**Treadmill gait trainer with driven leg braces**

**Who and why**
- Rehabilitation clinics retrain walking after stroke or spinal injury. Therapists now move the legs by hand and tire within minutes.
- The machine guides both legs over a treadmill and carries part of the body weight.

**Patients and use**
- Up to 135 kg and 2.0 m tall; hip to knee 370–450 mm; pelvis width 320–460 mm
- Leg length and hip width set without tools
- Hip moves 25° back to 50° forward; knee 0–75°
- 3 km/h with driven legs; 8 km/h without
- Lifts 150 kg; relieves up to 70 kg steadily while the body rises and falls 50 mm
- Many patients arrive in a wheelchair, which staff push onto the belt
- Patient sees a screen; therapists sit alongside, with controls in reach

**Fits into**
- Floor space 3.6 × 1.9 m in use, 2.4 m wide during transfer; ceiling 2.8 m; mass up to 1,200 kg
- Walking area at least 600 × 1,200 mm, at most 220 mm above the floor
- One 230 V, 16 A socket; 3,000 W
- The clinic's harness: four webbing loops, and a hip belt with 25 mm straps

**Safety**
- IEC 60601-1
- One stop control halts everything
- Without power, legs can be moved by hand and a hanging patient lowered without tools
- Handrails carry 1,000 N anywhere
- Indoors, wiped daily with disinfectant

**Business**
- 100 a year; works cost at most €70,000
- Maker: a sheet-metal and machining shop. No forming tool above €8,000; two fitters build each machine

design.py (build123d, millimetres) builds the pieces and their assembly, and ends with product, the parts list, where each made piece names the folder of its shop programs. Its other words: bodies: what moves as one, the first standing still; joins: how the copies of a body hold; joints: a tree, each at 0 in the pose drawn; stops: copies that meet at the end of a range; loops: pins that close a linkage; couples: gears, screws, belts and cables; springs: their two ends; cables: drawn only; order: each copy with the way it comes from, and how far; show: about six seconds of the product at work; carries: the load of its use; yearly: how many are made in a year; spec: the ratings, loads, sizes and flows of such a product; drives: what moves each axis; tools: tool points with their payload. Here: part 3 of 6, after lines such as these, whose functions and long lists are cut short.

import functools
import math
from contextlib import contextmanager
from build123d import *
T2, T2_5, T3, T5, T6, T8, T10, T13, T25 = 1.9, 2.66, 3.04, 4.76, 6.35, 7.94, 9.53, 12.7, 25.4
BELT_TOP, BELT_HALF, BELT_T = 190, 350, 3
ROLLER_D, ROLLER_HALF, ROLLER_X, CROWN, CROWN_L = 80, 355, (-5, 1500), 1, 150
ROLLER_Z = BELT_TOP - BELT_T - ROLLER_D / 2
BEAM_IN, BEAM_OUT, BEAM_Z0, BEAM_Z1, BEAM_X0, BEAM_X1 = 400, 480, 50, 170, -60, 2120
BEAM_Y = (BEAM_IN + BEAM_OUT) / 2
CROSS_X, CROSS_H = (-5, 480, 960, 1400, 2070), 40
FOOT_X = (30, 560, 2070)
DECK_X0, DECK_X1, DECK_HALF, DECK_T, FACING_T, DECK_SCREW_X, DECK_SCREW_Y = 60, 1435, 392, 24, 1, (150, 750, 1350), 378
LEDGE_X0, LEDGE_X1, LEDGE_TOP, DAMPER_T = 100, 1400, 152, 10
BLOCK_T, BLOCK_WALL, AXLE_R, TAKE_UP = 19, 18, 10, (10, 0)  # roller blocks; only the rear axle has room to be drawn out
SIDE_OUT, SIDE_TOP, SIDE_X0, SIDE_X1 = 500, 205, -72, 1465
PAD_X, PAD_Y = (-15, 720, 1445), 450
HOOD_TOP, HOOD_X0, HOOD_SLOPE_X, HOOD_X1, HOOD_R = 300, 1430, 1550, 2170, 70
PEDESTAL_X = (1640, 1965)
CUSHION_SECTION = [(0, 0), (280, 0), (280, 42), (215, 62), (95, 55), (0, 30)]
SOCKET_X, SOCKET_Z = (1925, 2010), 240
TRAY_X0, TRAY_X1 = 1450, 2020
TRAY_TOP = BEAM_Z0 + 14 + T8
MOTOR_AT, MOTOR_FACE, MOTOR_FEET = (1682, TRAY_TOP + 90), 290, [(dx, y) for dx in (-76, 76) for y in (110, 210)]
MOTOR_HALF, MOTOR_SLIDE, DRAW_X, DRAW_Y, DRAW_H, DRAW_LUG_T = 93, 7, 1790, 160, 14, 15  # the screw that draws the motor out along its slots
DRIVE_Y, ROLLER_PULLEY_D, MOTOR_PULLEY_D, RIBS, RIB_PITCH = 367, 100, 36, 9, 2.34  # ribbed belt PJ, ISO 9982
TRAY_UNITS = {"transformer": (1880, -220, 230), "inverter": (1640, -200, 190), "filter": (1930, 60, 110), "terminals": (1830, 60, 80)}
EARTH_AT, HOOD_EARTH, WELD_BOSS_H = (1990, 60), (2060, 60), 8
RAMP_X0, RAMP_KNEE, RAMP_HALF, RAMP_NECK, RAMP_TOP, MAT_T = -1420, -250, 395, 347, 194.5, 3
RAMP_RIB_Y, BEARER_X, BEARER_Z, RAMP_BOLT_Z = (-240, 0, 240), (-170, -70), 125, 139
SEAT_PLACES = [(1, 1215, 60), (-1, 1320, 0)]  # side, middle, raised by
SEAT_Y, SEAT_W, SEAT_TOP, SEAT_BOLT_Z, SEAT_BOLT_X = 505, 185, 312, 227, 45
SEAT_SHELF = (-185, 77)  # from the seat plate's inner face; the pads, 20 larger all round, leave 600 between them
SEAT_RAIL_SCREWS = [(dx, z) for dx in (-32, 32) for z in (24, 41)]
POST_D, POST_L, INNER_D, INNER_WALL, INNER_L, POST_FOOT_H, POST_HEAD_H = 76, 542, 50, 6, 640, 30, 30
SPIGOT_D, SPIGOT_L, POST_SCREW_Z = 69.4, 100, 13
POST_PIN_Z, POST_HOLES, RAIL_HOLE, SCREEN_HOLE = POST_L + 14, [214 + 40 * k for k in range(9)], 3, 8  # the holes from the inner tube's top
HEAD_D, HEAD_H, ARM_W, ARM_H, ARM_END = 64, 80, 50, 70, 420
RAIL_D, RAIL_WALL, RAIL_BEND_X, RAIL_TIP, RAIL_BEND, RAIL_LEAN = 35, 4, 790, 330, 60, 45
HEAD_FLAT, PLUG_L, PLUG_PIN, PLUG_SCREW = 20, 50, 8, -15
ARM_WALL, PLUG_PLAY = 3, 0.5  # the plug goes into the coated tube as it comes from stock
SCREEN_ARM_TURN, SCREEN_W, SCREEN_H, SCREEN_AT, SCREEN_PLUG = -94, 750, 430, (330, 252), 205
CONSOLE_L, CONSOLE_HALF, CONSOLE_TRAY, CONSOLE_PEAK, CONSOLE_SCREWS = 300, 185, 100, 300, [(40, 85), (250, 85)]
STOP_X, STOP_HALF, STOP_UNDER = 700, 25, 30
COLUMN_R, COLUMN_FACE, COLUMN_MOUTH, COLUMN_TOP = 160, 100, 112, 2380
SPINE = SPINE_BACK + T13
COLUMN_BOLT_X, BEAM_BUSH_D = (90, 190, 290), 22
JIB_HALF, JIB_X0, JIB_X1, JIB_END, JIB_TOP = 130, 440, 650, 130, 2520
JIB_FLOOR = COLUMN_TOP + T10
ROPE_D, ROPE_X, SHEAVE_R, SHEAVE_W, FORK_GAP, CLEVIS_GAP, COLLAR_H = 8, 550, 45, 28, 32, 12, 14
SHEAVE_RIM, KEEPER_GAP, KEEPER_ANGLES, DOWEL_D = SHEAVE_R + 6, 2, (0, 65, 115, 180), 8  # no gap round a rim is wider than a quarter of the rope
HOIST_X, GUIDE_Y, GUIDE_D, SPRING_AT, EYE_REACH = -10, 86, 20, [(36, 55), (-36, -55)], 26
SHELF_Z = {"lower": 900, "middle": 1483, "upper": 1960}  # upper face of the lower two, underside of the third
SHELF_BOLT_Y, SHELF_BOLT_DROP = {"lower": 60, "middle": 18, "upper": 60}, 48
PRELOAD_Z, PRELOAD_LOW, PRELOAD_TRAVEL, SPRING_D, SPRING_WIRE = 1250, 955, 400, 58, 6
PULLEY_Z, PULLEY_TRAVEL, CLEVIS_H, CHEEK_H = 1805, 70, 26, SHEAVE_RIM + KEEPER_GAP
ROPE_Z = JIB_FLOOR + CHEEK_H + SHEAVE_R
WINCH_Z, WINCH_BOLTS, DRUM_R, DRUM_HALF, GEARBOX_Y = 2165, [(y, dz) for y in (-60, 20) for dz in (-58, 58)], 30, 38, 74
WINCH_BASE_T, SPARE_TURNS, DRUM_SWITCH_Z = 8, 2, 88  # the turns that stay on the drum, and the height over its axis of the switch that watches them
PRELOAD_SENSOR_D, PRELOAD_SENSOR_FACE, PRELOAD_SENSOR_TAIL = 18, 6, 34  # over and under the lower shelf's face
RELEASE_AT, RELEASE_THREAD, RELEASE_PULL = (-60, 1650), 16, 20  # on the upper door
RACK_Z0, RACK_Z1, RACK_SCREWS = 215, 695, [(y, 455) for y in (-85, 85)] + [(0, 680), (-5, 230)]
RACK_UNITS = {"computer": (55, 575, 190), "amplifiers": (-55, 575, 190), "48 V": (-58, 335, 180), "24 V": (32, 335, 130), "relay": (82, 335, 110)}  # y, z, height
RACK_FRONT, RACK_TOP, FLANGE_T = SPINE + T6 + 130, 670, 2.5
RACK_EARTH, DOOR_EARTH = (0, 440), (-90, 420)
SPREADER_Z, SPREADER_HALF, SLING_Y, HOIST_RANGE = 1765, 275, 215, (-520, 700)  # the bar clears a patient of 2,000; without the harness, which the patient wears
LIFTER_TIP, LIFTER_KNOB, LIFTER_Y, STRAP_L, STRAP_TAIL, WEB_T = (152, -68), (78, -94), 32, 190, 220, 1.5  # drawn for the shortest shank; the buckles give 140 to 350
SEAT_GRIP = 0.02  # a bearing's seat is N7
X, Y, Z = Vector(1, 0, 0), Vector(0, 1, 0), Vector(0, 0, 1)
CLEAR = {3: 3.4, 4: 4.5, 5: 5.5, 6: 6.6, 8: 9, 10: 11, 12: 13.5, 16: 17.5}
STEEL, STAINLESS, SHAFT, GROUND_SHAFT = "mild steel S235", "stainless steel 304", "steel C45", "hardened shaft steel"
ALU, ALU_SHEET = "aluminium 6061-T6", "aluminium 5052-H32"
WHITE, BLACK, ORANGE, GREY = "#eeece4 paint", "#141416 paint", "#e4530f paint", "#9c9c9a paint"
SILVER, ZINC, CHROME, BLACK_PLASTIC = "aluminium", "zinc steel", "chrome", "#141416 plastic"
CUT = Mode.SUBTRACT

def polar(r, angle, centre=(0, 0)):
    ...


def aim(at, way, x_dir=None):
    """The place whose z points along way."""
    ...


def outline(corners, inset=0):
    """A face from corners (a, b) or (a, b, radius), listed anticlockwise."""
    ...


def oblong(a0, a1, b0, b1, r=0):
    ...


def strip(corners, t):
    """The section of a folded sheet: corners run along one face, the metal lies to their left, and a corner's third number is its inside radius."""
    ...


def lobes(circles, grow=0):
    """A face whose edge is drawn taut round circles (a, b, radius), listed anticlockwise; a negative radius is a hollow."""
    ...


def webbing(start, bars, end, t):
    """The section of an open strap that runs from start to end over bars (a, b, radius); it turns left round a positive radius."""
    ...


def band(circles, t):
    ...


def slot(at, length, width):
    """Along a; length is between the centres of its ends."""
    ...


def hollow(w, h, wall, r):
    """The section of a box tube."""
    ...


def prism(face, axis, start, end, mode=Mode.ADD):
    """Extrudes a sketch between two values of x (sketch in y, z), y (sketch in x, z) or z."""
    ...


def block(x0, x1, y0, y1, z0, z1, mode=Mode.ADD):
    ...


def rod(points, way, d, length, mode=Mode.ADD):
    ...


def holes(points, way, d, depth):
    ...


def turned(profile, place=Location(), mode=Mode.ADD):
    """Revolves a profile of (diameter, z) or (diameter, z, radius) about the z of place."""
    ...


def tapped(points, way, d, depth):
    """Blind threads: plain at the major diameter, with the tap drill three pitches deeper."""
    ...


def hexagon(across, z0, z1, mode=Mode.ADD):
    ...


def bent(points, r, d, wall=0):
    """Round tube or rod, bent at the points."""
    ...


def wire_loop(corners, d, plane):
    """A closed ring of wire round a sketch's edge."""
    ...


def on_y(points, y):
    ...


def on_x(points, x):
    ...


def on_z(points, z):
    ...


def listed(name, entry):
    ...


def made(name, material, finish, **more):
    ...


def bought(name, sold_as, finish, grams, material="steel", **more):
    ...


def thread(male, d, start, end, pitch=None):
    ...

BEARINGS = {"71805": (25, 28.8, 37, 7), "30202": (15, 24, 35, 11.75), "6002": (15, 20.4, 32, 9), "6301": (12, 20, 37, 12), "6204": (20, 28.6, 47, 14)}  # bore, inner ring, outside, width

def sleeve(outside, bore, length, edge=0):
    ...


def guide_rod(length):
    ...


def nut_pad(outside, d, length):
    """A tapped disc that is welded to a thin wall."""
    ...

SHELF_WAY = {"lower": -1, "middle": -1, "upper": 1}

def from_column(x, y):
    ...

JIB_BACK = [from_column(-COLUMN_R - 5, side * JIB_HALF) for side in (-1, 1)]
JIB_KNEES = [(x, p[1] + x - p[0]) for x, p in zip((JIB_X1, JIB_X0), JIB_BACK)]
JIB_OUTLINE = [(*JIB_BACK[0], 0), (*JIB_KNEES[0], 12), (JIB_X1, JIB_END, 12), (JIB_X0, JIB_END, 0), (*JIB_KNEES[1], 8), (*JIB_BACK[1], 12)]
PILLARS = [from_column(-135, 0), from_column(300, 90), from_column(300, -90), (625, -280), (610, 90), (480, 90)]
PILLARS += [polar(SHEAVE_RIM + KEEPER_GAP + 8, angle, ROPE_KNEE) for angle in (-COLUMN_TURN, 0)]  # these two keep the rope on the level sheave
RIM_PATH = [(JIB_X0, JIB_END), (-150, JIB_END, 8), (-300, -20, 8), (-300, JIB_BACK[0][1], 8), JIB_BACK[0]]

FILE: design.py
@made("Outer web", STEEL, WHITE)
def make_outer_web():
    with BuildPart() as part:
        prism(strip([JIB_BACK[0], (*JIB_KNEES[0], 12 - T5), (JIB_X1, JIB_END, 12 - T5), (JIB_X0, JIB_END)], T5), "z", JIB_FLOOR, JIB_TOP - T2)
    return part.part


@made("Inner web", STEEL, WHITE)
def make_inner_web():
    with BuildPart() as part:
        prism(strip([(JIB_X0, JIB_END - T5), (*JIB_KNEES[1], 8), (*JIB_BACK[1], 12 - T5), from_column(-COLUMN_R - 5, T5 - JIB_HALF)], T5), "z", JIB_FLOOR, JIB_TOP - T2)
    return part.part


@made("Jib rim", STEEL, WHITE)
def make_jib_rim():
    with BuildPart() as part:
        prism(strip([*RIM_PATH[:-1], (JIB_BACK[0][0] - T5, JIB_BACK[0][1])], T5), "z", JIB_FLOOR, JIB_FLOOR + 60)
    return part.part


@made("Jib lid", STEEL, WHITE)
def make_jib_lid():
    with BuildPart() as part:
        prism(outline(JIB_OUTLINE), "z", JIB_TOP - T2, JIB_TOP)
        holes(on_z(PILLARS, JIB_TOP), -Z, CLEAR[6], T2)
    return part.part


def pillar(d, length, screw, depth):
    with BuildPart() as part:
        rod([(0, 0, 0)], Z, d, length)
        tapped([(0, 0, length)], -Z, screw, depth)
    return part.part


@made("Lid pillar", STEEL, WHITE)
def make_lid_pillar():
    return pillar(16, JIB_TOP - T2 - JIB_FLOOR, 6, 14)


@made("Sheave pillar", STEEL, WHITE)
def make_sheave_pillar():
    return pillar(30, ROPE_Z - FORK_GAP / 2 - JIB_FLOOR, 12, 28)


# ---------------------------------------------------------------- weight support
WINCH = ("patient winch for 200 kg: worm gear motor 48 V 250 W with spring-applied brake and encoder, rope drum with pressure roller, "
         "and a pull-cable release onto a centrifugal lowering brake, 0.15 m/s")
RELEASE = "red pull handle with return spring, panel mount M12 x 1, for a Bowden cable"
PRELOAD_MOTOR = "worm gear motor 48 V 400 W, 900 rpm, 3.2 N m, with spring-applied brake, hollow shaft 12 with thrust bearing and cross hole"
PRELOAD_SET = "lead screw Tr20 x 4 with flanged bronze nut"
GEAR_BOLTS, NUT_BOLTS, SENSOR_AT = [(x, y) for x in (-25, 25) for y in (-28, 28)], [(-21, 0), (21, 0)], (22, -52)
SHELF_BACK, DRUM_X = SPINE - HOIST_X, HOIST_X - SHEAVE_R + DRUM_R - SPINE
DRUM_SWITCH = (DRUM_X - DRUM_R, (SPARE_TURNS + 1) * ROPE_D - DRUM_HALF, DRUM_SWITCH_Z)  # over the side where the rope leaves the drum
GUIDE_L = SHELF_Z["upper"] - SHELF_Z["lower"]
HUB_TOP, HUB_PIN_Z = 14, 7  # over the lower shelf
PULLEY_COLLARS = (PULLEY_Z - PULLEY_TRAVEL / 2 - 17 - COLLAR_H, PULLEY_Z + PULLEY_TRAVEL / 2 + 2)
HOOK_REACH = EYE_REACH - SPRING_WIRE / 2
SPRING_L = PULLEY_Z - T13 - PRELOAD_Z - 2 * HOOK_REACH


@made("Sheave", ALU, SILVER)
def make_sheave():
    """A bearing goes in from each side, up to the rib."""
    root, rim, half, (seat, width) = 2 * SHEAVE_R - ROPE_D, 2 * SHEAVE_RIM, SHEAVE_W / 2, BEARINGS["6301"][2:]
    side = [(root, 4, 4), (rim, 4), (rim, half - 0.5), (rim - 1, half), (seat + 1, half), (seat - SEAT_GRIP, half - 0.5), (seat - SEAT_GRIP, half - width), (seat - 6, half - width)]
    with BuildPart() as part:
        turned([(d, -z, *r) for d, z, *r in side[::-1]] + side)
    return part.part


@made("Sheave spacer", STAINLESS, "stainless steel")
def make_sheave_spacer():
    return sleeve(18, 12.2, (FORK_GAP - SHEAVE_W) / 2)


def keeper_at(angle):
    return polar(SHEAVE_RIM + KEEPER_GAP + DOWEL_D / 2, angle, (0, CHEEK_H))


@made("Sheave cheek", STEEL, ZINC)
def make_sheave_cheek():
    """Two of its four small holes take rope keepers, as the rope runs."""
    keepers = [keeper_at(angle) for angle in KEEPER_ANGLES]
    with BuildPart() as part:
        prism(lobes([(-30, 0, 0), (30, 0, 0), *((*p, 9) for p in keepers)]), "y", 0, T6)
        holes([(0, 0, CHEEK_H)], Y, 12.2, T6)
        holes(on_y(keepers, 0), Y, DOWEL_D - 0.02, T6)
    return part.part


@made("Clevis ear", STEEL, ZINC)
def make_clevis_ear():
    """Straddles the bush of the preload screw."""
    with BuildPart() as part:
        prism(lobes([(-26, 0, 0), (26, 0, 0), (0, CLEVIS_H, 12)]), "y", 0, T6)
        holes([(0, 0, CLEVIS_H)], Y, 8.1, T6)
        prism(oblong(-12, 12, -10, 10.5, 3), "y", 0, T6, CUT)
    return part.part


@bought("Load pin", "strain gauge load pin 12 x 60, 5 kN, M12 end", "stainless steel", 75, threads=[thread(True, 12, (0, 0, -42), (0, 0, -60))])
def make_load_pin():
    with BuildPart() as part:
        turned([(0, -60), (11, -60), (12, -59.5), (12, 0), (22, 0), (22, 18), (0, 18)])
    return part.part


def shelf(name):
    """The plate lies from z = 0 in the way of its flange."""
    way = SHELF_WAY[name]
    corners = [(62, 0), (SHELF_BACK, 0, 10), (SHELF_BACK, way * 75)]
    prism(strip(corners[::-way], T8), "y", -108, 108)
    holes([(SHELF_BACK, side * SHELF_BOLT_Y[name], way * SHELF_BOLT_DROP) for side in (1, -1)], X, CLEAR[10], T8)


@made("Lower shelf", STEEL, ZINC)
def make_lower_shelf():
    with BuildPart() as part:
        shelf("lower")
        holes([(0, side * GUIDE_Y, 0) for side in (1, -1)], -Z, CLEAR[8], T8)
        holes(on_z(GEAR_BOLTS, 0), -Z, CLEAR[6], T8)
        holes([(0, 0, 0)], -Z, 28, T8)
        holes(on_z([SENSOR_AT], 0), -Z, PRELOAD_SENSOR_D, T8)
    return part.part


@made("Middle shelf", STEEL, ZINC)
def make_middle_shelf():
    with BuildPart() as part:
        block(SHELF_BACK, 76, -108, 108, -T8, 0)
        holes([(0, side * GUIDE_Y, 0) for side in (1, -1)], -Z, GUIDE_D + 1, T8)
        holes(on_z(SPRING_AT, 0), -Z, SPRING_D + 3, T8)
        holes([(0, 0, 0)], -Z, 25, T8)
        holes(on_z([SENSOR_AT], 0), -Z, 12, T8)
    return part.part


@made("Shelf flange", STEEL, ZINC)
def make_shelf_flange():
    """Welded under the middle shelf, whose openings for the springs leave no room for a bend."""
    with BuildPart() as part:
        block(SHELF_BACK, SHELF_BACK + T8, -108, 108, -75, -T8)
        holes([(SHELF_BACK, side * SHELF_BOLT_Y["middle"], -SHELF_BOLT_DROP) for side in (1, -1)], X, CLEAR[10], T8)
    return part.part


@made("Upper shelf", STEEL, ZINC)
def make_upper_shelf():
    with BuildPart() as part:
        shelf("upper")
        holes([(0, side * GUIDE_Y, 0) for side in (1, -1)], Z, CLEAR[8], T8)
        prism(lobes([(-SHEAVE_R, -20, 9), (-SHEAVE_R, 20, 9)]), "z", 0, T8, CUT)
        prism(oblong(SHEAVE_R - 10, 70, -10, 10, 4), "z", 0, T8, CUT)
    return part.part


@made("Guide rod", GROUND_SHAFT, "steel")
def make_guide_rod():
    return guide_rod(GUIDE_L)


def carriage_plate():
    prism(oblong(-50, 50, -108, 108, 15), "z", -T13, 0)
    holes([(0, side * GUIDE_Y, 0) for side in (1, -1)], -Z, 25, T13)
    holes(on_z(SPRING_AT, 0), -Z, 8, T13)


@made("Pulley plate", STEEL, ZINC)
def make_pulley_plate():
    with BuildPart() as part:
        carriage_plate()
    return part.part


@made("Preload plate", STEEL, ZINC)
def make_preload_plate():
    with BuildPart() as part:
        carriage_plate()
        holes([(0, 0, 0)], -Z, 28.5, T13)
        holes(on_z(NUT_BOLTS, 0), -Z, 5, T13)
    return part.part


@bought("Stop collar", "set collar DIN 705 A 20", "blackened steel", 50, threads=[thread(False, 6, (16, 0, COLLAR_H / 2), (10, 0, COLLAR_H / 2))])
def make_stop_collar():
    with BuildPart() as part:
        add(sleeve(32, GUIDE_D + 0.04, COLLAR_H, 0.5))
        holes([(0, 0, COLLAR_H / 2)], X, 6, 16)
    return part.part


@bought("Eye bolt", "eye bolt M8, grade 80, for 400 kg", ZINC, 30, threads=[thread(True, 8, (0, 0, 0), (0, 0, -12))])
def make_eye_bolt():
    with BuildPart() as part:
        turned([(0, -12), (7, -12), (8, -11.5), (8, 0), (18, 0), (18, 3), (10, 7), (0, 7)])
        with Locations(aim((0, 0, EYE_REACH - 9), Y)):
            Torus(12, 3)
    return part.part


@made("Main spring", "spring steel", "blackened steel")
def make_main_spring():
    """2 N/mm."""
    return sleeve(SPRING_D, SPRING_D - 2 * SPRING_WIRE, SPRING_L)


@bought("Preload screw", PRELOAD_SET, "steel", 1300)
def make_preload_screw():
    with BuildPart() as part:
        turned([(0, -55), (11.98, -55), (11.98, HUB_TOP), (20, HUB_TOP), (20, SHELF_Z["middle"] - SHELF_Z["lower"]), (0, SHELF_Z["middle"] - SHELF_Z["lower"])])
        holes([(-10, 0, HUB_PIN_Z)], X, 5, 20)
    return part.part


@bought("Preload nut", PRELOAD_SET, "bronze", 190, "phosphor bronze")
def make_preload_nut():
    with BuildPart() as part:
        turned([(20.1, -28), (28, -28), (28, 0), (54, 0), (54, 8), (20.1, 8)])
        holes(on_z(NUT_BOLTS, 0), Z, CLEAR[5], 8)
    return part.part


@bought("Preload motor", PRELOAD_MOTOR, "dark grey paint", 2900, threads=[thread(False, 6, (x, y, 0), (x, y, -12)) for x, y in GEAR_BOLTS])
def make_preload_motor():
    with BuildPart() as part:
        prism(oblong(-36, 60, -38, 38, 8), "z", -60, 0)
        turned([(0, -60), (62, -60), (62, -185, 6), (0, -185)], Pos(28, 0, 0))
        holes([(0, 0, 0)], -Z, 26, 50)
        holes(on_z(GEAR_BOLTS, 0), -Z, 6, 12)
    return part.part


@bought("Preload hub", PRELOAD_MOTOR, "steel", 160)
def make_preload_hub():
    with BuildPart() as part:
        turned([(12, -T8 - 50), (26, -T8 - 50), (26, HUB_TOP), (12, HUB_TOP)])
        holes([(-13, 0, HUB_PIN_Z)], X, 4.98, 26)
    return part.part


@listed("Hub pin", {"bought": "ISO2338 5x26"})
def make_hub_pin():
    """Carries the springs' pull and the motor's torque."""
    with BuildPart() as part:
        turned([(0, 0), (4, 0), (5, 0.5), (5, 25.5), (4, 26), (0, 26)])
    return part.part


@made("Lower stop sleeve", STEEL, ZINC)
def make_lower_stop_sleeve():
    """Takes the springs' whole pull from the collar to the shelf when the rope is slack."""
    return sleeve(28, 21, PULLEY_COLLARS[0] - SHELF_Z["middle"])


@made("Upper stop sleeve", STEEL, ZINC)
def make_upper_stop_sleeve():
    """Takes twice the patient's weight from the collar to the shelf while the winch lifts."""
    return sleeve(28, 21, SHELF_Z["upper"] - PULLEY_COLLARS[1] - COLLAR_H)


@bought("Winch", WINCH, "dark grey paint", 7500)
def make_winch():
    """x points away from its base; the drum turns about y, and the roller keeps slack rope on it."""
    with BuildPart() as part:
        prism(oblong(-75, GEARBOX_Y + 32, -72, 72, 8), "x", 0, WINCH_BASE_T)
        for y0, y1, r in ((DRUM_HALF + 5, GEARBOX_Y + 32, 46), (-DRUM_HALF - 13, -DRUM_HALF - 5, 22)):
            prism(lobes([(4, -r, 0), (DRUM_X, 0, r), (4, r, 0)]), "y", y0, y1)
        turned([(0, -30), (60, -30), (60, -170, 6), (0, -170)], Pos(DRUM_X, GEARBOX_Y, 0))
        rod([(DRUM_X + DRUM_R + ROPE_D / 2 + 9, 1 - DRUM_HALF, 0)], Y, 16, 2 * DRUM_HALF - 2)
        block(DRUM_X + 43, DRUM_X + 51, 0, GEARBOX_Y, -5, 5)
        block(DRUM_X + 36, DRUM_X + 51, DRUM_HALF + 5, GEARBOX_Y + 10, -10, 10)
        holes([(DRUM_X, -DRUM_HALF - 13, 0)], Y, 16, 2 * DRUM_HALF + 36)
        holes(on_x(WINCH_BOLTS, 0), X, CLEAR[10], WINCH_BASE_T)
    return part.part


@bought("Winch drum", WINCH, ZINC, 1300)
def make_winch_drum():
    core, end = 2 * DRUM_R - ROPE_D, DRUM_HALF + 4
    with BuildPart() as part:
        turned([(0, -end - 9), (16, -end - 9), (16, -end), (84, -end), (84, -DRUM_HALF), (core, -DRUM_HALF), (core, DRUM_HALF), (84, DRUM_HALF), (84, end), (16, end), (16, end + 19), (0, end + 19)], aim((0, 0, 0), Y))
    return part.part


@made("Switch bracket", STEEL, ZINC)
def make_switch_bracket():
    """Lies under the winch's upper bolts. Its switch looks down past the drum's core at the rope, and loses it when only the spare turns are left."""
    bolts, edge = WINCH_BOLTS[1::2], 15
    corners = [(DRUM_SWITCH[0] + edge, DRUM_SWITCH_Z), (WINCH_BASE_T, DRUM_SWITCH_Z, 4), (WINCH_BASE_T, bolts[0][1] - edge)]
    with BuildPart() as part:
        prism(strip(corners, T3), "y", bolts[0][0] - edge, bolts[1][0] + edge)
        holes(on_x(bolts, WINCH_BASE_T), X, CLEAR[10], T3)
        holes([DRUM_SWITCH], -Z, 12, T3)
    return part.part


@bought("Release socket", RELEASE, ZINC, 30, "zinc", threads=[thread(True, 12, (0, 0, 0), (0, 0, -RELEASE_THREAD), 1)])
def make_release_socket():
    with BuildPart() as part:
        rod([(0, 0, -RELEASE_THREAD)], Z, 12, RELEASE_THREAD)
        hexagon(18, 0, 14)
        holes([(0, 0, -14)], Z, 6, 28)
    return part.part


@bought("Release handle", RELEASE, "#c8201c plastic", 30, "PA6")
def make_release_handle():
    with BuildPart() as part:
        turned([(0, -14), (6, -14), (6, 14), (14, 14), (14, 36), (0, 36)])
        prism(slot((0, 41), 56, 16), "y", -8, 8)
    return part.part


@bought("Release nut", "thin nut M12 x 1", ZINC, 6, threads=[thread(False, 12, (0, 0, 0), (0, 0, 6), 1)])
def make_release_nut():
    with BuildPart() as part:
        hexagon(18, 0, 6)
        holes([(0, 0, 0)], Z, 12, 6)
    return part.part


def barrel_sensor(d=12, under=12, over=30, nut=17):
    with BuildPart() as part:
        rod([(0, 0, -under)], Z, d, under + over)
        hexagon(nut, 0, 4)
    return part.part


@bought("Preload sensor", "ultrasonic sensor M18 x 1, 40 long, range 30 to 500, 24 V, 0 to 10 V", "nickel", 35, "brass",
        threads=[thread(True, PRELOAD_SENSOR_D, (0, 0, 0), (0, 0, -PRELOAD_SENSOR_TAIL), 1)])
def make_preload_sensor():
    """Screwed deep into the shelf, so that the preload carriage stays out of its blind zone."""
    return barrel_sensor(PRELOAD_SENSOR_D, PRELOAD_SENSOR_TAIL, PRELOAD_SENSOR_FACE, 24)


@bought("Distance sensor", "ultrasonic sensor M12 x 1, 24 V, 0 to 10 V", "nickel", 25, "brass", threads=[thread(True, 12, (0, 0, 0), (0, 0, -12), 1)])
def make_distance_sensor():
    return barrel_sensor()


@bought("Proximity switch", "photoelectric proximity switch M12 x 1, 24 V, range 100", "nickel", 25, "brass", threads=[thread(True, 12, (0, 0, 0), (0, 0, -12), 1)])
def make_proximity_switch():
    return barrel_sensor()


@bought("Gate switch", "inductive safety switch M12 x 1, 24 V, two OSSD outputs, PL d", "nickel", 25, "brass", threads=[thread(True, 12, (0, 0, 0), (0, 0, -12), 1)])
def make_gate_switch():
    return barrel_sensor()


SPREADER_EYES = [((0, 0, 20), Z)] + [((0, side * SLING_Y, -20), -Z) for side in (1, -1)]
SLING_DROP, SLING_SPREAD, SLING_T, SLING_LAP, ANCHOR_REACH = 90, 55, 2, 45, 24


@made("Spreader bar", ALU, SILVER)
def make_spreader_bar():
    with BuildPart() as part:
        block(-20, 20, -SPREADER_HALF, SPREADER_HALF, -20, 20)
        for at, way in SPREADER_EYES:
            tapped([at], -way, 8, 16)
    return part.part


@made("Spreader pad", "foam", "black foam")
def make_spreader_pad():
    with BuildPart() as part:
        prism((oblong(-30, 30, -30, 30, 10) - oblong(-20, 20, -20, 20)).face(), "y", -SPREADER_HALF - 5, SPREADER_HALF + 5)
        for at, way in SPREADER_EYES:
            holes([at], way, 20, 10)
    return part.part


@bought("Strap anchor", "swivel strap eye M8 for 25 webbing", "stainless steel", 40, threads=[thread(True, 8, (0, 0, 0), (0, 0, -12))])
def make_strap_anchor():
    with BuildPart() as part:
        turned([(0, -12), (7, -12), (8, -11.5), (8, 0), (16, 0), (16, 14), (0, 14)])
        wire_loop([(-17, 13.5, 4), (17, 13.5, 4), (17, ANCHOR_REACH, 4), (-17, ANCHOR_REACH, 4)], 6, Plane.YZ)
    return part.part


@made("Sling", "fabric", "black fabric")
def make_sling():
    """Woven polyester webbing 25, 15 kN; its ends meet in the middle of the lower run."""
    low = -SLING_DROP - 5 - SLING_T / 2
    with BuildPart() as part:
        prism(webbing((1, low), [(SLING_SPREAD, -SLING_DROP, 5), (0, 0, 3), (-SLING_SPREAD, -SLING_DROP, 5)], (-1, low), SLING_T), "y", -12.5, 12.5)
    return part.part


@made("Sling splice", "fabric", "black fabric")
def make_sling_splice():
    """Laps both ends of the sling, and is box-stitched to each."""
    with BuildPart() as part:
        block(-SLING_LAP - 1, SLING_LAP + 1, -12.5, 12.5, -SLING_T, 0)
    return part.part


@bought("Karabiner", "oval screwgate karabiner 22 kN", SILVER, 70, "aluminium")
def make_karabiner():
    with BuildPart() as part:
        wire_loop([(-22, -85, 20), (22, -85, 20), (22, 0, 9), (-22, 0, 9)], 10, Plane.YZ)
        rod([(0, 22, -55)], Z, 14, 26)
    return part.part


# ---------------------------------------------------------------- electronics
def casing(width, height, depth):
    """A unit with a screw flange at each end, on z = 0."""
    with BuildPart() as part:
        prism(oblong(-width / 2, width / 2, -height / 2, height / 2, 3), "z", 0, depth)
        prism(oblong(-12, 12, -height / 2 - 16, height / 2 + 16, 4), "z", 0, FLANGE_T)
        holes([(0, side * (height / 2 + 9), 0) for side in (1, -1)], Z, CLEAR[5], FLANGE_T)
    return part.part


@made("Electronics tray", STEEL, ZINC)
def make_electronics_tray():
    with BuildPart() as part:
        prism(oblong(-106, 106, RACK_Z0, RACK_Z1, 6), "x", SPINE, SPINE + T6)
        holes(on_x(RACK_SCREWS, SPINE), X, CLEAR[6], T6)
        holes([(SPINE, y, z + side * (height / 2 + 9)) for y, z, height in RACK_UNITS.values() for side in (1, -1)] + on_x([RACK_EARTH], SPINE), X, 5, T6)
    return part.part


@bought("Real-time computer", "fanless real-time PC 24 V with Ethernet and analogue cards", "dark grey paint", 2600, "aluminium")
def make_computer():
    return casing(90, RACK_UNITS["computer"][2], 130)


@bought("Servo amplifiers", "seven-axis DC servo amplifier 48 V, 10 A steady and 30 A peak an axis, brake chopper, brake outputs, safe torque off", SILVER, 3200, "aluminium")
def make_servo_amplifiers():
    return casing(90, RACK_UNITS["amplifiers"][2], 130)


@bought("Drive supply", "medical power supply 230 V to 48 V 1500 W, with fan", SILVER, 2900, "aluminium")
def make_drive_supply():
    return casing(84, RACK_UNITS["48 V"][2], 130)


@bought("Logic supply", "medical power supply 230 V to 24 V 240 W", SILVER, 900, "aluminium")
def make_logic_supply():
    return casing(50, RACK_UNITS["24 V"][2], 120)


@bought("Safety relay", "two-channel safety relay 24 V, inputs for stop button and gate switch, with contactor 40 A", "#e0b400 plastic", 450, "PA6")
def make_safety_relay():
    return casing(40, RACK_UNITS["relay"][2], 110)


@bought("Transformer", "medical isolating transformer 230 V 3000 VA, encased, with thermal cut-out and secondary breakers", "dark grey paint", 27000)
def make_transformer():
    return casing(230, TRAY_UNITS["transformer"][2], 170)


@bought("Inverter", "closed-loop vector inverter 230 V 1.5 kW, encoder input, brake resistor, safe torque off", "#30343a plastic", 1700, "aluminium")
def make_inverter():
    return casing(110, TRAY_UNITS["inverter"][2], 140)


@bought("Mains filter", "mains filter 250 V 16 A with two fuses and earth stud", ZINC, 450)
def make_mains_filter():
    return casing(60, TRAY_UNITS["filter"][2], 50)


@bought("Terminal box", "terminal box 230 V with network and sound couplers", "#9a9690 plastic", 160, "PC")
def make_terminal_box():
    return casing(60, TRAY_UNITS["terminals"][2], 50)


def round_fitting(recess):
    with BuildPart() as part:
        turned([(0, -40), (40, -40), (40, -T2_5 - 2), (41.2, -T2_5 - 0.5), (41.2, -T2_5), (40, -T2_5), (40, 0), (56, 0), (56, 5, 2), (30, 5), (30, 5 - recess), (0, 5 - recess)])
    return part.part


@bought("Mains inlet", "snap-in mains inlet 250 V 16 A, round 40", BLACK_PLASTIC, 45, "PA6 V0")
def make_mains_inlet():
    return round_fitting(14)


@bought("Main switch", "snap-in two-pole main switch 250 V 16 A, round 40", BLACK_PLASTIC, 45, "PA6 V0")
def make_main_switch():
    return round_fitting(3)


# ---------------------------------------------------------------- treadmill
BELT_MOTOR = "treadmill induction motor 230 V 1.5 kW, four-pole, with 1024-line encoder, slotted foot, flywheel and ribbed pulley 36"
AXLE_HALF, AXLE_SCREW_Y, PLUG_FACE = BEAM_IN - 1, BEAM_IN - BLOCK_T / 2, ROLLER_HALF + 3
INNER_RINGS = PLUG_FACE - BEARINGS["6204"][3]
SIDE_UNDER, HOOD_UNDER, POST_FOOT_Z = SIDE_TOP - T2_5, HOOD_TOP - T2_5, SIDE_TOP + T5
BEAM_PORTS, PORT_Z, HOOD_PORT = (330, 1780), 110, (1950, 360)  # for cables


@made("Side beam", STEEL, BLACK)
def make_side_beam():
    with BuildPart() as part:
        prism(hollow(BEAM_OUT - BEAM_IN, BEAM_Z1 - BEAM_Z0, 10, 20).moved(Pos(0, (BEAM_Z0 + BEAM_Z1) / 2)), "x", BEAM_X0, BEAM_X1)
        holes([(x, 0, BEAM_Z0) for x in COLUMN_BOLT_X], Z, BEAM_BUSH_D + 0.2, BEAM_Z1)
        holes([(x, 0, BEAM_Z0) for x in FOOT_X], Z, CLEAR[16], 10)
        holes([(x, BEAM_IN - BEAM_Y, PORT_Z) for x in BEAM_PORTS], Y, 25, BEAM_OUT - BEAM_IN)
    return part.part


@made("Beam bush", STEEL, BLACK)
def make_beam_bush():
    """Lets the column's bolts clamp through solid steel."""
    return sleeve(BEAM_BUSH_D, 14, BEAM_Z1 - BEAM_Z0)


@made("Foot boss", STEEL, BLACK)
def make_foot_boss():
    return nut_pad(32, 16, 16)


@made("Weld boss", STEEL, WHITE)
def make_weld_boss():
    return nut_pad(14, 5, WELD_BOSS_H)


@made("Cross beam", STEEL, BLACK)
def make_cross_beam():
    with BuildPart() as part:
        prism(hollow(100, CROSS_H, 6, 12), "y", -BEAM_IN, BEAM_IN)
    return part.part


@made("Floor pan", STEEL, BLACK)
def make_floor_pan():
    """Ties the beams together under the belt, and keeps hands out"""
    with BuildPart() as part:
        block(CROSS_X[0] + 55, TRAY_X0, 10 - BEAM_IN, BEAM_IN - 10, BEAM_Z0 - T6, BEAM_Z0)
    return part.part


@made("Motor tray", STEEL, BLACK)
def make_motor_tray():
    with BuildPart() as part:
        block(TRAY_X0, TRAY_X1, -BEAM_IN, BEAM_IN, BEAM_Z0 + 14, BEAM_Z0 + 14 + T8)
        holes([(MOTOR_AT[0] + dx, y, TRAY_TOP) for dx, y in MOTOR_FEET], -Z, 8, T8)
        holes([(x, y + side * (length / 2 + 9), TRAY_TOP) for x, y, length in TRAY_UNITS.values() for side in (1, -1)] + on_z([EARTH_AT], TRAY_TOP), -Z, 5, T8)
        for k in range(8):  # air for the motor
            prism(lobes([(1830 + 20 * k, 200, 4.5), (1830 + 20 * k, 340, 4.5)]), "z", BEAM_Z0, TRAY_TOP, CUT)
    return part.part


@made("Draw lug", STEEL, BLACK)
def make_draw_lug():
    with BuildPart() as part:
        block(0, DRAW_LUG_T, -15, 15, 0, 2 * DRAW_H)
        holes([(0, 0, DRAW_H)], X, CLEAR[8], DRAW_LUG_T)
    return part.part


@made("Outrigger", STEEL, "#8fa6b2 paint")
def make_outrigger():
    with BuildPart() as part:
        prism(hollow(60, 25, 3, 6), "x", -320, CROSS_X[0] + 40)
    return part.part


@made("Ramp bearer", STEEL, BLACK)
def make_ramp_bearer():
    with BuildPart() as part:
        prism(hollow(BEARER_X[1] - BEARER_X[0], BEARER_Z - BEAM_Z0, 5, 10), "y", -372, 372)
    return part.part


@made("Deck ledge", STEEL, BLACK)
def make_deck_ledge():
    with BuildPart() as part:
        block(LEDGE_X0, LEDGE_X1, DECK_SCREW_Y - BEAM_IN, BEAM_IN - DECK_SCREW_Y, LEDGE_TOP - 20, LEDGE_TOP)
        holes([(x, 0, LEDGE_TOP) for x in DECK_SCREW_X], -Z, 8, 20)
    return part.part


@made("Deck damper", "rubber NR", "black rubber")
def make_deck_damper():
    with BuildPart() as part:
        prism(oblong(-45, 45, -18, 18, 4), "z", 0, DAMPER_T)
        holes([(0, 0, 0)], Z, 10, DAMPER_T)
    return part.part


def deck_layer(t):
    with BuildPart() as part:
        block(DECK_X0, DECK_X1, -DECK_HALF, DECK_HALF, 0, t)
        holes([(x, side * DECK_SCREW_Y, 0) for x in DECK_SCREW_X for side in (1, -1)], Z, CLEAR[8], t)
    return part.part


@made("Deck", "plywood", "dark grey paint")
def make_deck():
    return deck_layer(DECK_T)


@made("Deck facing", "phenolic laminate", "#2a2622 plastic")
def make_deck_facing():
    """Waxed; the belt slides on it with a friction of 0.15, which is 200 N under the heaviest patient."""
    return deck_layer(FACING_T)


@made("Roller block", STEEL, BLACK)
def make_roller_block():
    """The axle is let down onto its shelf; a screw through the wall draws it toward x = 0."""
    with BuildPart() as part:
        prism(outline([(-BLOCK_WALL, -24), (34, -24), (34, -AXLE_R), (0, -AXLE_R, 6), (0, 20), (-BLOCK_WALL, 20)]), "y", -BLOCK_T / 2, BLOCK_T / 2)
        holes([(0, 0, 0)], -X, CLEAR[8], BLOCK_WALL)
    return part.part


@made("Roller tube", STEEL, ZINC)
def make_roller_tube():
    """Crowned, so that the belt runs to the middle."""
    end, length = ROLLER_D - CROWN, 2 * ROLLER_HALF
    with BuildPart() as part:
        turned([(ROLLER_D - 10, 0), (end, 0), (ROLLER_D, CROWN_L), (ROLLER_D, length - CROWN_L), (end, length), (ROLLER_D - 10, length)])
    return part.part


def roller_end(outside):
    with BuildPart() as part:
        turned([(38, -25), (ROLLER_D - 12, -25), (ROLLER_D - 10.2, -24), (ROLLER_D - 10.2, 0), *outside, (48, 3), (47 - SEAT_GRIP, 2.5), (47 - SEAT_GRIP, -11), (38, -11)])
    return part.part


@made("Roller plug", STEEL, ZINC)
def make_roller_plug():
    return roller_end([(ROLLER_D - CROWN, 0), (ROLLER_D - CROWN, 3)])

RIB_Z = [DRIVE_Y - ROLLER_HALF + (k - (RIBS - 1) / 2) * RIB_PITCH for k in range(RIBS)]
GROOVE_DEPTH, GROOVE_ROOT, GROOVE_ANGLE = 2.1, 0.5, 40


def pulley_blank(grooves=()):
    return roller_end([(ROLLER_PULLEY_D - 1, 0), (ROLLER_PULLEY_D, 0.5), *grooves, (ROLLER_PULLEY_D, 23.5), (ROLLER_PULLEY_D - 1, 24), (56, 24), (56, 3)])


@made("Roller pulley", STEEL, ZINC)
def make_roller_pulley():
    root, mouth = ROLLER_PULLEY_D - 2 * GROOVE_DEPTH, GROOVE_ROOT / 2 + GROOVE_DEPTH * math.tan(math.radians(GROOVE_ANGLE / 2))
    return pulley_blank([p for z in RIB_Z for p in ((ROLLER_PULLEY_D, z - mouth), (root, z - GROOVE_ROOT / 2), (root, z + GROOVE_ROOT / 2), (ROLLER_PULLEY_D, z + mouth))])


@made("Roller axle", SHAFT, "steel")
def make_roller_axle():
    with BuildPart() as part:
        rod([(0, -AXLE_HALF, 0)], Y, 2 * AXLE_R, 2 * AXLE_HALF)
        holes([(-AXLE_R, side * AXLE_SCREW_Y, 0) for side in (1, -1)], X, 8, 2 * AXLE_R)
    return part.part


@made("Roller sleeve", STEEL, "steel")
def make_roller_sleeve():
    """Lies between the inner rings."""
    return sleeve(25, 21, 2 * INNER_RINGS - 0.4)


@made("Roller spacer", STAINLESS, "stainless steel")
def make_roller_spacer():
    return sleeve(26, 20.5, BEAM_IN - BLOCK_T - PLUG_FACE - 0.2, 0.3)


@bought("Walking belt", "endless two-ply treadmill belt 700 x 3270", "#1b1b20 rubber", 7500, "rubber")
def make_walking_belt():
    with BuildPart() as part:
        prism(band([(x, ROLLER_Z, ROLLER_D / 2) for x in ROLLER_X], BELT_T), "y", -BELT_HALF, BELT_HALF)
    return part.part


@bought("Drive belt", "ribbed belt 9 PJ 584", "black rubber", 40, "rubber")
def make_drive_belt():
    """Drawn to 430 N a strand by the motor's screw; its ribs are left off"""
    half = RIBS * RIB_PITCH / 2
    with BuildPart() as part:
        prism(band([(ROLLER_X[1], ROLLER_Z, ROLLER_PULLEY_D / 2), (*MOTOR_AT, MOTOR_PULLEY_D / 2)], 2), "y", DRIVE_Y - half, DRIVE_Y + half)
    return part.part


MOTOR_FOOT = TRAY_TOP - MOTOR_AT[1]


@bought("Belt motor", BELT_MOTOR, "#27405c paint", 17300, "cast iron", threads=[thread(False, 8, (MOTOR_HALF, DRAW_Y, MOTOR_FOOT + DRAW_H), (MOTOR_HALF - 24, DRAW_Y, MOTOR_FOOT + DRAW_H))])
def make_belt_motor():
    with BuildPart() as part:
        turned([(0, -12), (58, -12, 3), (58, 20), (110, 20), (126, 32), (126, MOTOR_FACE - 8), (110, MOTOR_FACE), (0, MOTOR_FACE)], aim((0, 0, 0), Y))
        block(-MOTOR_HALF, MOTOR_HALF, 95, 225, MOTOR_FOOT, MOTOR_FOOT + 10)
        block(-40, 40, 95, 225, MOTOR_FOOT, 0)
        block(MOTOR_HALF - 24, MOTOR_HALF, DRAW_Y - 10, DRAW_Y + 10, MOTOR_FOOT, MOTOR_FOOT + DRAW_H + 9)
        block(-38, 38, 60, 140, 0, 92)
        for at in MOTOR_FEET:
            prism(slot(at, 2 * MOTOR_SLIDE, CLEAR[8]), "z", MOTOR_FOOT, MOTOR_FOOT + 10, CUT)
        holes([(MOTOR_HALF, DRAW_Y, MOTOR_FOOT + DRAW_H)], -X, 8, 24)
        holes([(0, 60, 0)], Y, 24, MOTOR_FACE)
    return part.part


@bought("Flywheel", BELT_MOTOR, "blackened steel", 7000)
def make_flywheel():
    y = MOTOR_FACE + 20
    with BuildPart() as part:
        turned([(0, 60), (24, 60), (24, y), (160, y), (160, y + 32), (MOTOR_PULLEY_D, y + 32), (MOTOR_PULLEY_D, DRIVE_Y + 12), (0, DRIVE_Y + 12)], aim((0, 0, 0), Y))
    return part.part


@bought("Levelling foot", "levelling foot 50, M16 x 50", ZINC, 220, threads=[thread(True, 16, (0, 0, 62), (0, 0, 22))])
def make_levelling_foot():
    with BuildPart() as part:
        turned([(0, 0), (50, 0), (50, 6), (24, 13), (16, 13), (16, 61), (14, 62), (0, 62)])
        hexagon(20, 12, 22)
    return part.part


@made("Cover pad", STEEL, BLACK)
def make_cover_pad():
    with BuildPart() as part:
        block(-40, 40, -20, 20, 0, SIDE_UNDER - BEAM_Z1)
        holes([(0, 0, 0)], Z, 10, SIDE_UNDER - BEAM_Z1)
    return part.part


@made("Hood pedestal", STEEL, BLACK)
def make_hood_pedestal():
    return pillar(40, HOOD_UNDER - BEAM_Z1, 10, 25)


def side_cover(side):
    corners = [(side * BELT_HALF, BELT_TOP + 2), (side * BELT_HALF, SIDE_TOP, 3), (side * SIDE_OUT, SIDE_TOP, 3), (side * SIDE_OUT, BEAM_Z0 + 1)]
    with BuildPart() as part:
        prism(strip(corners[::-side], T2_5), "x", SIDE_X0 + T2_5, SIDE_X1)
        holes([(x, side * PAD_Y, SIDE_TOP) for x in PAD_X[1:]], -Z, CLEAR[10], T2_5)
        holes([(PAD_X[0], side * PAD_Y, SIDE_TOP)], -Z, SPIGOT_D + 1, T2_5)
        if side < 0:  # open below, so that the cover lifts off the cables
            prism(lobes([(BEAM_PORTS[0], 0, 18), (BEAM_PORTS[0], PORT_Z, 18)]), "y", -SIDE_OUT, T2_5 - SIDE_OUT, CUT)
    return part.part


@made("Left side cover", STEEL, WHITE)
def make_left_side_cover():
    return side_cover(1)


@made("Right side cover", STEEL, WHITE)
def make_right_side_cover():
    return side_cover(-1)


@made("End cap", STEEL, WHITE)
def make_end_cap():
    """The hole lets a key reach the belt's tension screw."""
    with BuildPart() as part:
        prism(outline([(BELT_HALF + 25, BEAM_Z0 + 1), (SIDE_OUT, BEAM_Z0 + 1), (SIDE_OUT, SIDE_TOP, 6), (BELT_HALF, SIDE_TOP, 6), (BELT_HALF, BEARER_Z + 5), (BELT_HALF + 25, BEARER_Z + 5)]), "x", -T2_5 / 2, T2_5 / 2)
        holes([(-T2_5, AXLE_SCREW_Y, ROLLER_Z)], X, 14, 2 * T2_5)
    return part.part


@made("Corner plate", STEEL, WHITE)
def make_corner_plate():
    with BuildPart() as part:
        prism(outline([(SIDE_X0, RAMP_NECK + 3, 12), (70, RAMP_NECK + 3, 20), (120, BELT_HALF + 4, 8), (120, SIDE_OUT - 6, 8), (SIDE_X0, SIDE_OUT - 6, 8)]), "z", -T5 / 2, T5 / 2)
        holes([(PAD_X[0], PAD_Y, -T5)], Z, SPIGOT_D + 1, 2 * T5)
    return part.part


@made("Hood top", STEEL, WHITE)
def make_hood_top():
    flap, root = BELT_HALF - 3, HOOD_SLOPE_X + 8
    half = [(HOOD_X1, SIDE_OUT, HOOD_R), (HOOD_X0, SIDE_OUT, 33), (HOOD_X0, BELT_HALF, 33), (root, BELT_HALF)]
    with BuildPart() as part:
        prism(outline(half + [(c[0], -c[1], *c[2:]) for c in half[::-1]]), "z", HOOD_UNDER, HOOD_TOP)
        prism(strip([(root, HOOD_TOP), (HOOD_SLOPE_X, HOOD_TOP, 3), (HOOD_X0 + 22, BELT_TOP + 7)], T2_5), "y", -flap, flap)
        holes([(x, -BEAM_Y, HOOD_TOP) for x in PEDESTAL_X], -Z, CLEAR[10], T2_5)
        holes([(PEDESTAL_X[1], BEAM_Y, HOOD_TOP)], -Z, SPIGOT_D + 1, T2_5)
        holes([(*HOOD_PORT, HOOD_TOP)], -Z, 36, T2_5)
    return part.part


@made("Hood skirt", STEEL, WHITE)
def make_hood_skirt():
    r = HOOD_R - T2_5
    with BuildPart() as part:
        prism(strip([(SIDE_X1 + 2, -SIDE_OUT), (HOOD_X1, -SIDE_OUT, r), (HOOD_X1, SIDE_OUT, r), (SIDE_X1 + 2, SIDE_OUT)], T2_5), "z", BEAM_Z0 + 1, HOOD_UNDER)
        holes([(x, -SIDE_OUT, SOCKET_Z) for x in SOCKET_X], Y, 40.2, T2_5)
    return part.part


@made("Hood horn", STEEL, WHITE)
def make_hood_horn():
    """About its middle height, so that it serves both sides."""
    r, half = 33 - T2_5, (HOOD_UNDER - SIDE_TOP - 0.5) / 2
    with BuildPart() as part:
        prism(strip([(SIDE_X1 + 2, SIDE_OUT), (HOOD_X0, SIDE_OUT, r), (HOOD_X0, BELT_HALF, r), (HOOD_SLOPE_X + 8, BELT_HALF)], T2_5), "z", -half, half)
    return part.part


@made("Hood cushion", "foam", "black foam")
def make_hood_cushion():
    with BuildPart() as part:
        prism(outline(CUSHION_SECTION), "y", -120, 120)
    return part.part


@bought("Loudspeaker", "active loudspeaker 230 V 30 W", BLACK_PLASTIC, 2200, "MDF")
def make_loudspeaker():
    with BuildPart() as part:
        prism(oblong(-52, 52, -60, 60, 8), "z", 0, 235)
        holes([(-52, 0, z) for z in (70, 170)], X, 76, 2)
    return part.part


# ---------------------------------------------------------------- ramp and seats
RAMP_FOOT_Z, RAMP_BEND = 3.2, 30
RAMP_LINE = [(0, RAMP_TOP), (RAMP_KNEE, RAMP_TOP, RAMP_BEND), (RAMP_X0, RAMP_FOOT_Z)]


def ramp_z(x):
    return RAMP_FOOT_Z + (RAMP_TOP - RAMP_FOOT_Z) * (x - RAMP_X0) / (RAMP_KNEE - RAMP_X0)


def ramp_neck():
    for side in (1, -1):
        block(SIDE_X0 - 4, 10, side * RAMP_NECK, side * SIDE_OUT, 0, SIDE_TOP, CUT)


@made("Ramp plate", STEEL, WHITE)
def make_ramp_plate():
    with BuildPart() as part:
        prism(strip(RAMP_LINE, T3), "y", -RAMP_HALF, RAMP_HALF)
        ramp_neck()
    return part.part


@made("Ramp mat", "rubber EPDM", "#26262b rubber")
def make_ramp_mat():
    with BuildPart() as part:
        prism(strip([RAMP_LINE[2], (RAMP_KNEE, RAMP_TOP, RAMP_BEND + T3), (-12, RAMP_TOP)], MAT_T), "y", 1 - RAMP_HALF, RAMP_HALF - 1)
        ramp_neck()
    return part.part


@made("Ramp kerb", STEEL, WHITE)
def make_ramp_kerb():
    with BuildPart() as part:
        prism(outline([(RAMP_X0, 0.5), (RAMP_X0 + 265, 0.5), (RAMP_KNEE + 6, RAMP_TOP - 42, 60), (SIDE_X0 - 4, RAMP_TOP - 42), (SIDE_X0 - 4, RAMP_TOP), (-135, RAMP_TOP + 24, 40),
                       (RAMP_KNEE - 4, RAMP_TOP + 24, 120), (RAMP_X0 + 75, ramp_z(RAMP_X0 + 75) + 24, 60), (RAMP_X0, 7)]), "y", -T5 / 2, T5 / 2)
    return part.part


@made("Ramp rib", STEEL, WHITE)
def make_ramp_rib():
    """Hooks over the bearer."""
    under, drop = RAMP_TOP - T3, T3 / math.cos(math.atan2(RAMP_TOP - RAMP_FOOT_Z, RAMP_KNEE - RAMP_X0))
    knee = RAMP_KNEE + T3 * math.tan(math.atan2(RAMP_TOP - RAMP_FOOT_Z, RAMP_KNEE - RAMP_X0) / 2)
    with BuildPart() as part:
        prism(outline([(RAMP_X0 + 30, 0), (RAMP_X0 + 220, 0), (BEARER_X[0] - 90, BEARER_Z), (BEARER_X[1] + 0.5, BEARER_Z), (BEARER_X[1] + 0.5, BEARER_Z - 20), (-56, BEARER_Z - 20), (-56, under),
                       (knee, under, RAMP_BEND), (RAMP_X0 + 30, ramp_z(RAMP_X0 + 30) - drop)]), "y", -T5 / 2, T5 / 2)
        holes([(sum(BEARER_X) / 2, -T5, RAMP_BOLT_Z)], Y, CLEAR[8], 2 * T5)
    return part.part


@made("Ramp lug", STEEL, BLACK)
def make_ramp_lug():
    with BuildPart() as part:
        block(-20, 20, -10, 10, BEARER_Z, BEARER_Z + 25)
        holes([(0, -10, RAMP_BOLT_Z)], Y, 8, 20)
    return part.part


@made("Seat rail", STEEL, BLACK)
def make_seat_rail():
    half = (SEAT_Y - 460) / 2
    with BuildPart() as part:
        block(600, 1630, -half, half, 15, BEAM_Z0)
        holes([(x + dx, -half, z) for _, x, _ in SEAT_PLACES for dx, z in SEAT_RAIL_SCREWS], Y, 8, 2 * half)
    return part.part


@made("Seat plate", STEEL, ORANGE)
def make_seat_plate():
    with BuildPart() as part:
        prism(oblong(-SEAT_W / 2, SEAT_W / 2, 13, SEAT_TOP - 8, 8), "y", 0, T8)
        holes(on_y(SEAT_RAIL_SCREWS + [(side * SEAT_BOLT_X, SEAT_BOLT_Z + raised) for side in (1, -1) for _, _, raised in SEAT_PLACES], 0), Y, CLEAR[8], T8)
    return part.part


@made("Seat angle", STEEL, ORANGE)
def make_seat_angle():
    with BuildPart() as part:
        prism(strip([(0, SIDE_TOP + 3), (0, SEAT_TOP, 10), (SEAT_SHELF[0], SEAT_TOP)], T8), "x", -SEAT_W / 2, SEAT_W / 2)
        holes([(side * SEAT_BOLT_X, 0, SEAT_BOLT_Z) for side in (1, -1)], -Y, 8, T8)
    return part.part


@made("Seat shelf", STEEL, ORANGE)
def make_seat_shelf():
    """Carries the pad to both sides of the seat plate, so that it keeps off the belt."""
    with BuildPart() as part:
        prism(oblong(-SEAT_W / 2, SEAT_W / 2, *SEAT_SHELF, 8), "z", 0, T5)
    return part.part


@made("Seat pad", "foam", "black foam")
def make_seat_pad():
    with BuildPart() as part:
        prism(oblong(-110, 110, SEAT_SHELF[0] - 20, SEAT_SHELF[1] + 20, 16), "z", 0, 36)
        fillet(part.faces().sort_by(Axis.Z)[-1].edges(), 8)
    return part.part


# ---------------------------------------------------------------- handrails, screens and console
RAIL_IN = ARM_END - 130
RAIL_PATH = [(RAIL_IN, 0, 0), (RAIL_BEND_X - PAD_X[0], 0, 0), (RAIL_BEND_X - PAD_X[0] + polar(RAIL_TIP, RAIL_BEND)[0], 0, polar(RAIL_TIP, RAIL_BEND)[1])]
RAIL_R, PLUG_X = 75, ARM_END - PLUG_L / 2
RAIL_Z, SCREEN_ARM_Z = (z + POST_PIN_Z + POST_HOLES[k] + HEAD_H / 2 for z, k in ((POST_FOOT_Z, RAIL_HOLE), (HOOD_TOP, SCREEN_HOLE)))
SPIGOT_FOOT = BEAM_Z1 - POST_FOOT_Z
VESA_200 = [(SCREEN_AT[0] + dx, SCREEN_AT[1] + dz) for dx in (-100, 100) for dz in (-100, 100)]
VESA_100 = [(dx, dy) for dx in (-50, 50) for dy in (-50, 50)]
SLOPE = math.degrees(math.atan2(CONSOLE_PEAK - CONSOLE_TRAY, CONSOLE_L))
ON_SLOPE = Pos(CONSOLE_L / 2, 0, (CONSOLE_PEAK + CONSOLE_TRAY) / 2) * Rot(0, SLOPE, 0)
STAND_LINE = [(CONSOLE_L, 6), (CONSOLE_L, CONSOLE_TRAY, 3), (0, CONSOLE_PEAK, 3), (0, 6)]


@made("Post spigot", STEEL, BLACK)
def make_post_spigot():
    """Welded to the frame; the post slips over it from z = 0 up."""
    shoulder = -T5 - T2_5
    with BuildPart() as part:
        turned([(0, SPIGOT_FOOT), (88, SPIGOT_FOOT), (88, shoulder - 1), (86, shoulder), (SPIGOT_D, shoulder), (SPIGOT_D, SPIGOT_L - 2), (SPIGOT_D - 4, SPIGOT_L), (0, SPIGOT_L)])
        holes([(-POST_D / 2, 0, POST_SCREW_Z)], X, 8, POST_D)
    return part.part


@made("Screen pedestal", STEEL, BLACK)
def make_screen_pedestal():
    with BuildPart() as part:
        rod([(0, 0, 0)], Z, 60, HOOD_TOP + SPIGOT_FOOT - BEAM_Z1)
    return part.part


@made("Post foot", ALU, SILVER)
def make_post_foot():
    """A ring that lies over the post's two screws."""
    with BuildPart() as part:
        turned([(86, 0), (90, 0), (90, POST_FOOT_H - 2), (86, POST_FOOT_H), (POST_D + 0.8, POST_FOOT_H), (POST_D + 0.8, POST_FOOT_H - 6), (86, POST_FOOT_H - 6)])
    return part.part


@made("Post tube", STEEL, WHITE)
def make_post_tube():
    with BuildPart() as part:
        add(sleeve(POST_D, POST_D - 6, POST_L))
        holes([(-POST_D / 2, 0, POST_SCREW_Z)], X, 8.5, POST_D)
    return part.part


@made("Post collar", STAINLESS, "stainless steel")
def make_post_collar():
    """The knob's stud goes through the inner tube into the far wall, and holds both height and turn."""
    with BuildPart() as part:
        turned([(INNER_D + 0.2, -50), (SPIGOT_D - 2, -50), (SPIGOT_D, -49), (SPIGOT_D, 0), (POST_D, 0), (POST_D, POST_HEAD_H - 1), (POST_D - 2, POST_HEAD_H), (INNER_D + 1.2, POST_HEAD_H), (INNER_D + 0.2, POST_HEAD_H - 0.5)])
        holes([(0, 0, POST_PIN_Z - POST_L)], X, 10.1, POST_D)
        holes([(0, 0, POST_PIN_Z - POST_L)], -X, 10, POST_D)
    return part.part


@made("Inner tube", STAINLESS, "stainless steel")
def make_inner_tube():
    with BuildPart() as part:
        add(sleeve(INNER_D, INNER_D - 2 * INNER_WALL, INNER_L))
        holes([(-INNER_D / 2, 0, INNER_L - down) for down in POST_HOLES], X, 10.1, INNER_D)
    return part.part


@made("Arm head", STEEL, WHITE)
def make_arm_head():
    half, spigot = HEAD_H / 2, INNER_D - 2 * INNER_WALL - 0.2
    with BuildPart() as part:
        turned([(0, -half - 25), (spigot - 2, -half - 25), (spigot, -half - 24), (spigot, -half), (HEAD_D, -half), (HEAD_D, half - 2), (HEAD_D - 4, half), (0, half)])
        block(HEAD_FLAT + 6, HEAD_D, -HEAD_D, HEAD_D, -half, half, CUT)
    return part.part


@made("Rail arm", STEEL, WHITE)
def make_rail_arm():
    with BuildPart() as part:
        prism(hollow(ARM_W, ARM_H, ARM_WALL, 6), "x", HEAD_FLAT + 6, ARM_END)
        holes([(PLUG_X + PLUG_SCREW, 0, 0)], Z, CLEAR[6], ARM_H)
        holes([(PLUG_X + PLUG_PIN, 0, 0)], -Z, CLEAR[8], ARM_H)
    return part.part


@made("Arm plug", ALU, WHITE)
def make_arm_plug():
    w, h = ((size - PLUG_PLAY) / 2 - ARM_WALL for size in (ARM_W, ARM_H))
    with BuildPart() as part:
        prism(oblong(-w, w, -h, h, 4), "x", -PLUG_L / 2, PLUG_L / 2)
        holes([(-PLUG_L / 2, 0, 0)], X, RAIL_D + 0.3, PLUG_L)
        holes([(PLUG_SCREW, 0, 0)], Z, 6, h)
        holes([(PLUG_PIN, 0, 0)], Z, 8, h)
        holes([(PLUG_PIN, 0, 0)], -Z, 8.1, h)
    return part.part


@made("Handrail", "structural steel S355", BLACK)
def make_handrail():
    """The lever's stud goes through one of two holes, which gives four angles of roll."""
    with BuildPart() as part:
        bent(RAIL_PATH, RAIL_R, RAIL_D, RAIL_WALL)
        for way in (Vector(0, *polar(1, 90 + side * RAIL_LEAN)) for side in (1, -1)):
            holes([X * (PLUG_X + PLUG_PIN) - way * RAIL_D], way, 8.2, 2 * RAIL_D)
    return part.part


@bought("Rail cap", "ribbed tube plug 35 x 4", BLACK_PLASTIC, 6, "TPE")
def make_rail_cap():
    bore = RAIL_D - 2 * RAIL_WALL
    with BuildPart() as part:
        turned([(0, -14), (bore - 2, -14), (bore + 0.8, -12), (bore + 0.8, -3), (bore - 1, -3), (bore - 1, 0), (RAIL_D, 0), (RAIL_D, 4, 3), (0, 4)])
    return part.part


@made("Stop box", "ABS", BLACK_PLASTIC)
def make_stop_box():
    with BuildPart() as part:
        prism(oblong(-38, 38, -STOP_HALF, STOP_HALF, 5), "z", -STOP_UNDER, 56)
        holes([(-38, 0, 0)], X, RAIL_D + 0.5, 76)
        holes([(0, 0, 56)], -Z, 22, 56)
        holes([(0, 0, 0)], -Z, 6, STOP_UNDER)
        holes([(-38, 0, 32)], X, 8, 38)
    return part.part


@made("Stop strap", "fabric", "#b01c24 fabric")
def make_stop_strap():
    """Runs from flank to flank of the box, under the rail."""
    y, r = STOP_HALF + WEB_T / 2, 6
    with BuildPart() as part:
        prism(webbing((-y, 42), [(side * (STOP_HALF - r), -STOP_UNDER, r) for side in (-1, 1)], (y, 10), WEB_T), "x", -12.5, 12.5)
    return part.part


@bought("Stop button", "emergency stop button 22, two opening contacts", "#c8201c plastic", 40, "PA6", threads=[thread(True, 22, (0, 0, 0), (0, 0, -8), 1.5)])
def make_stop_button():
    with BuildPart() as part:
        turned([(0, -26), (20, -26), (20, -8), (22, -8), (22, 0), (28, 0), (28, 8), (22, 8), (22, 10), (32, 10), (32, 22, 3), (0, 22)])
    return part.part


@made("Screen plate", STEEL, WHITE)
def make_screen_plate():
    x, z = SCREEN_AT
    with BuildPart() as part:
        prism(outline([(x - 50, -28, 6), (x + 50, -28, 6), (x + 50, 80, 20), (x + 120, z - 120, 20), (x + 120, z + 120, 20), (x - 120, z + 120, 20), (x - 120, z - 120, 20), (x - 50, 80, 20)]), "y", -ARM_W / 2 - T5, -ARM_W / 2)
        holes(on_y(VESA_200, -ARM_W / 2), -Y, CLEAR[6], T5)
    return part.part


MONITOR, PANEL_PC = "32 inch monitor 230 V 45 W, VESA 200, with camera bar and connector box", "17 inch medical panel PC 24 V 60 W, VESA 100"


@bought("Patient screen", MONITOR, BLACK_PLASTIC, 7500, "ABS", threads=[thread(False, 6, (dx, 0, dz), (dx, -12, dz)) for dx in (-100, 100) for dz in (-100, 100)])
def make_patient_screen():
    w, h = SCREEN_W / 2, SCREEN_H / 2
    with BuildPart() as part:
        prism(oblong(-w, w, -h, h, 6), "y", -45, -22)
        prism(oblong(-w + 90, w - 90, -h + 15, h - 60, 20), "y", -22, 0)
        block(-125, 35, -45, -22, -h - 22, -h)
        block(SCREEN_PLUG - 55, SCREEN_PLUG + 55, -45, -5, -h - 60, -h + 15)
        block(-w + 14, w - 14, -45, -43, -h + 16, h - 14, CUT)
        add(make_screen_panel(), mode=CUT)
        holes([(dx, 0, dz) for dx in (-100, 100) for dz in (-100, 100)], -Y, 6, 12)
    return part.part


@bought("Screen panel", MONITOR, "#eefbff plastic", 1000, "acrylic")
def make_screen_panel():
    with BuildPart() as part:
        block(-SCREEN_W / 2 + 10, SCREEN_W / 2 - 10, -43, -40, -SCREEN_H / 2 + 12, SCREEN_H / 2 - 10)
    return part.part
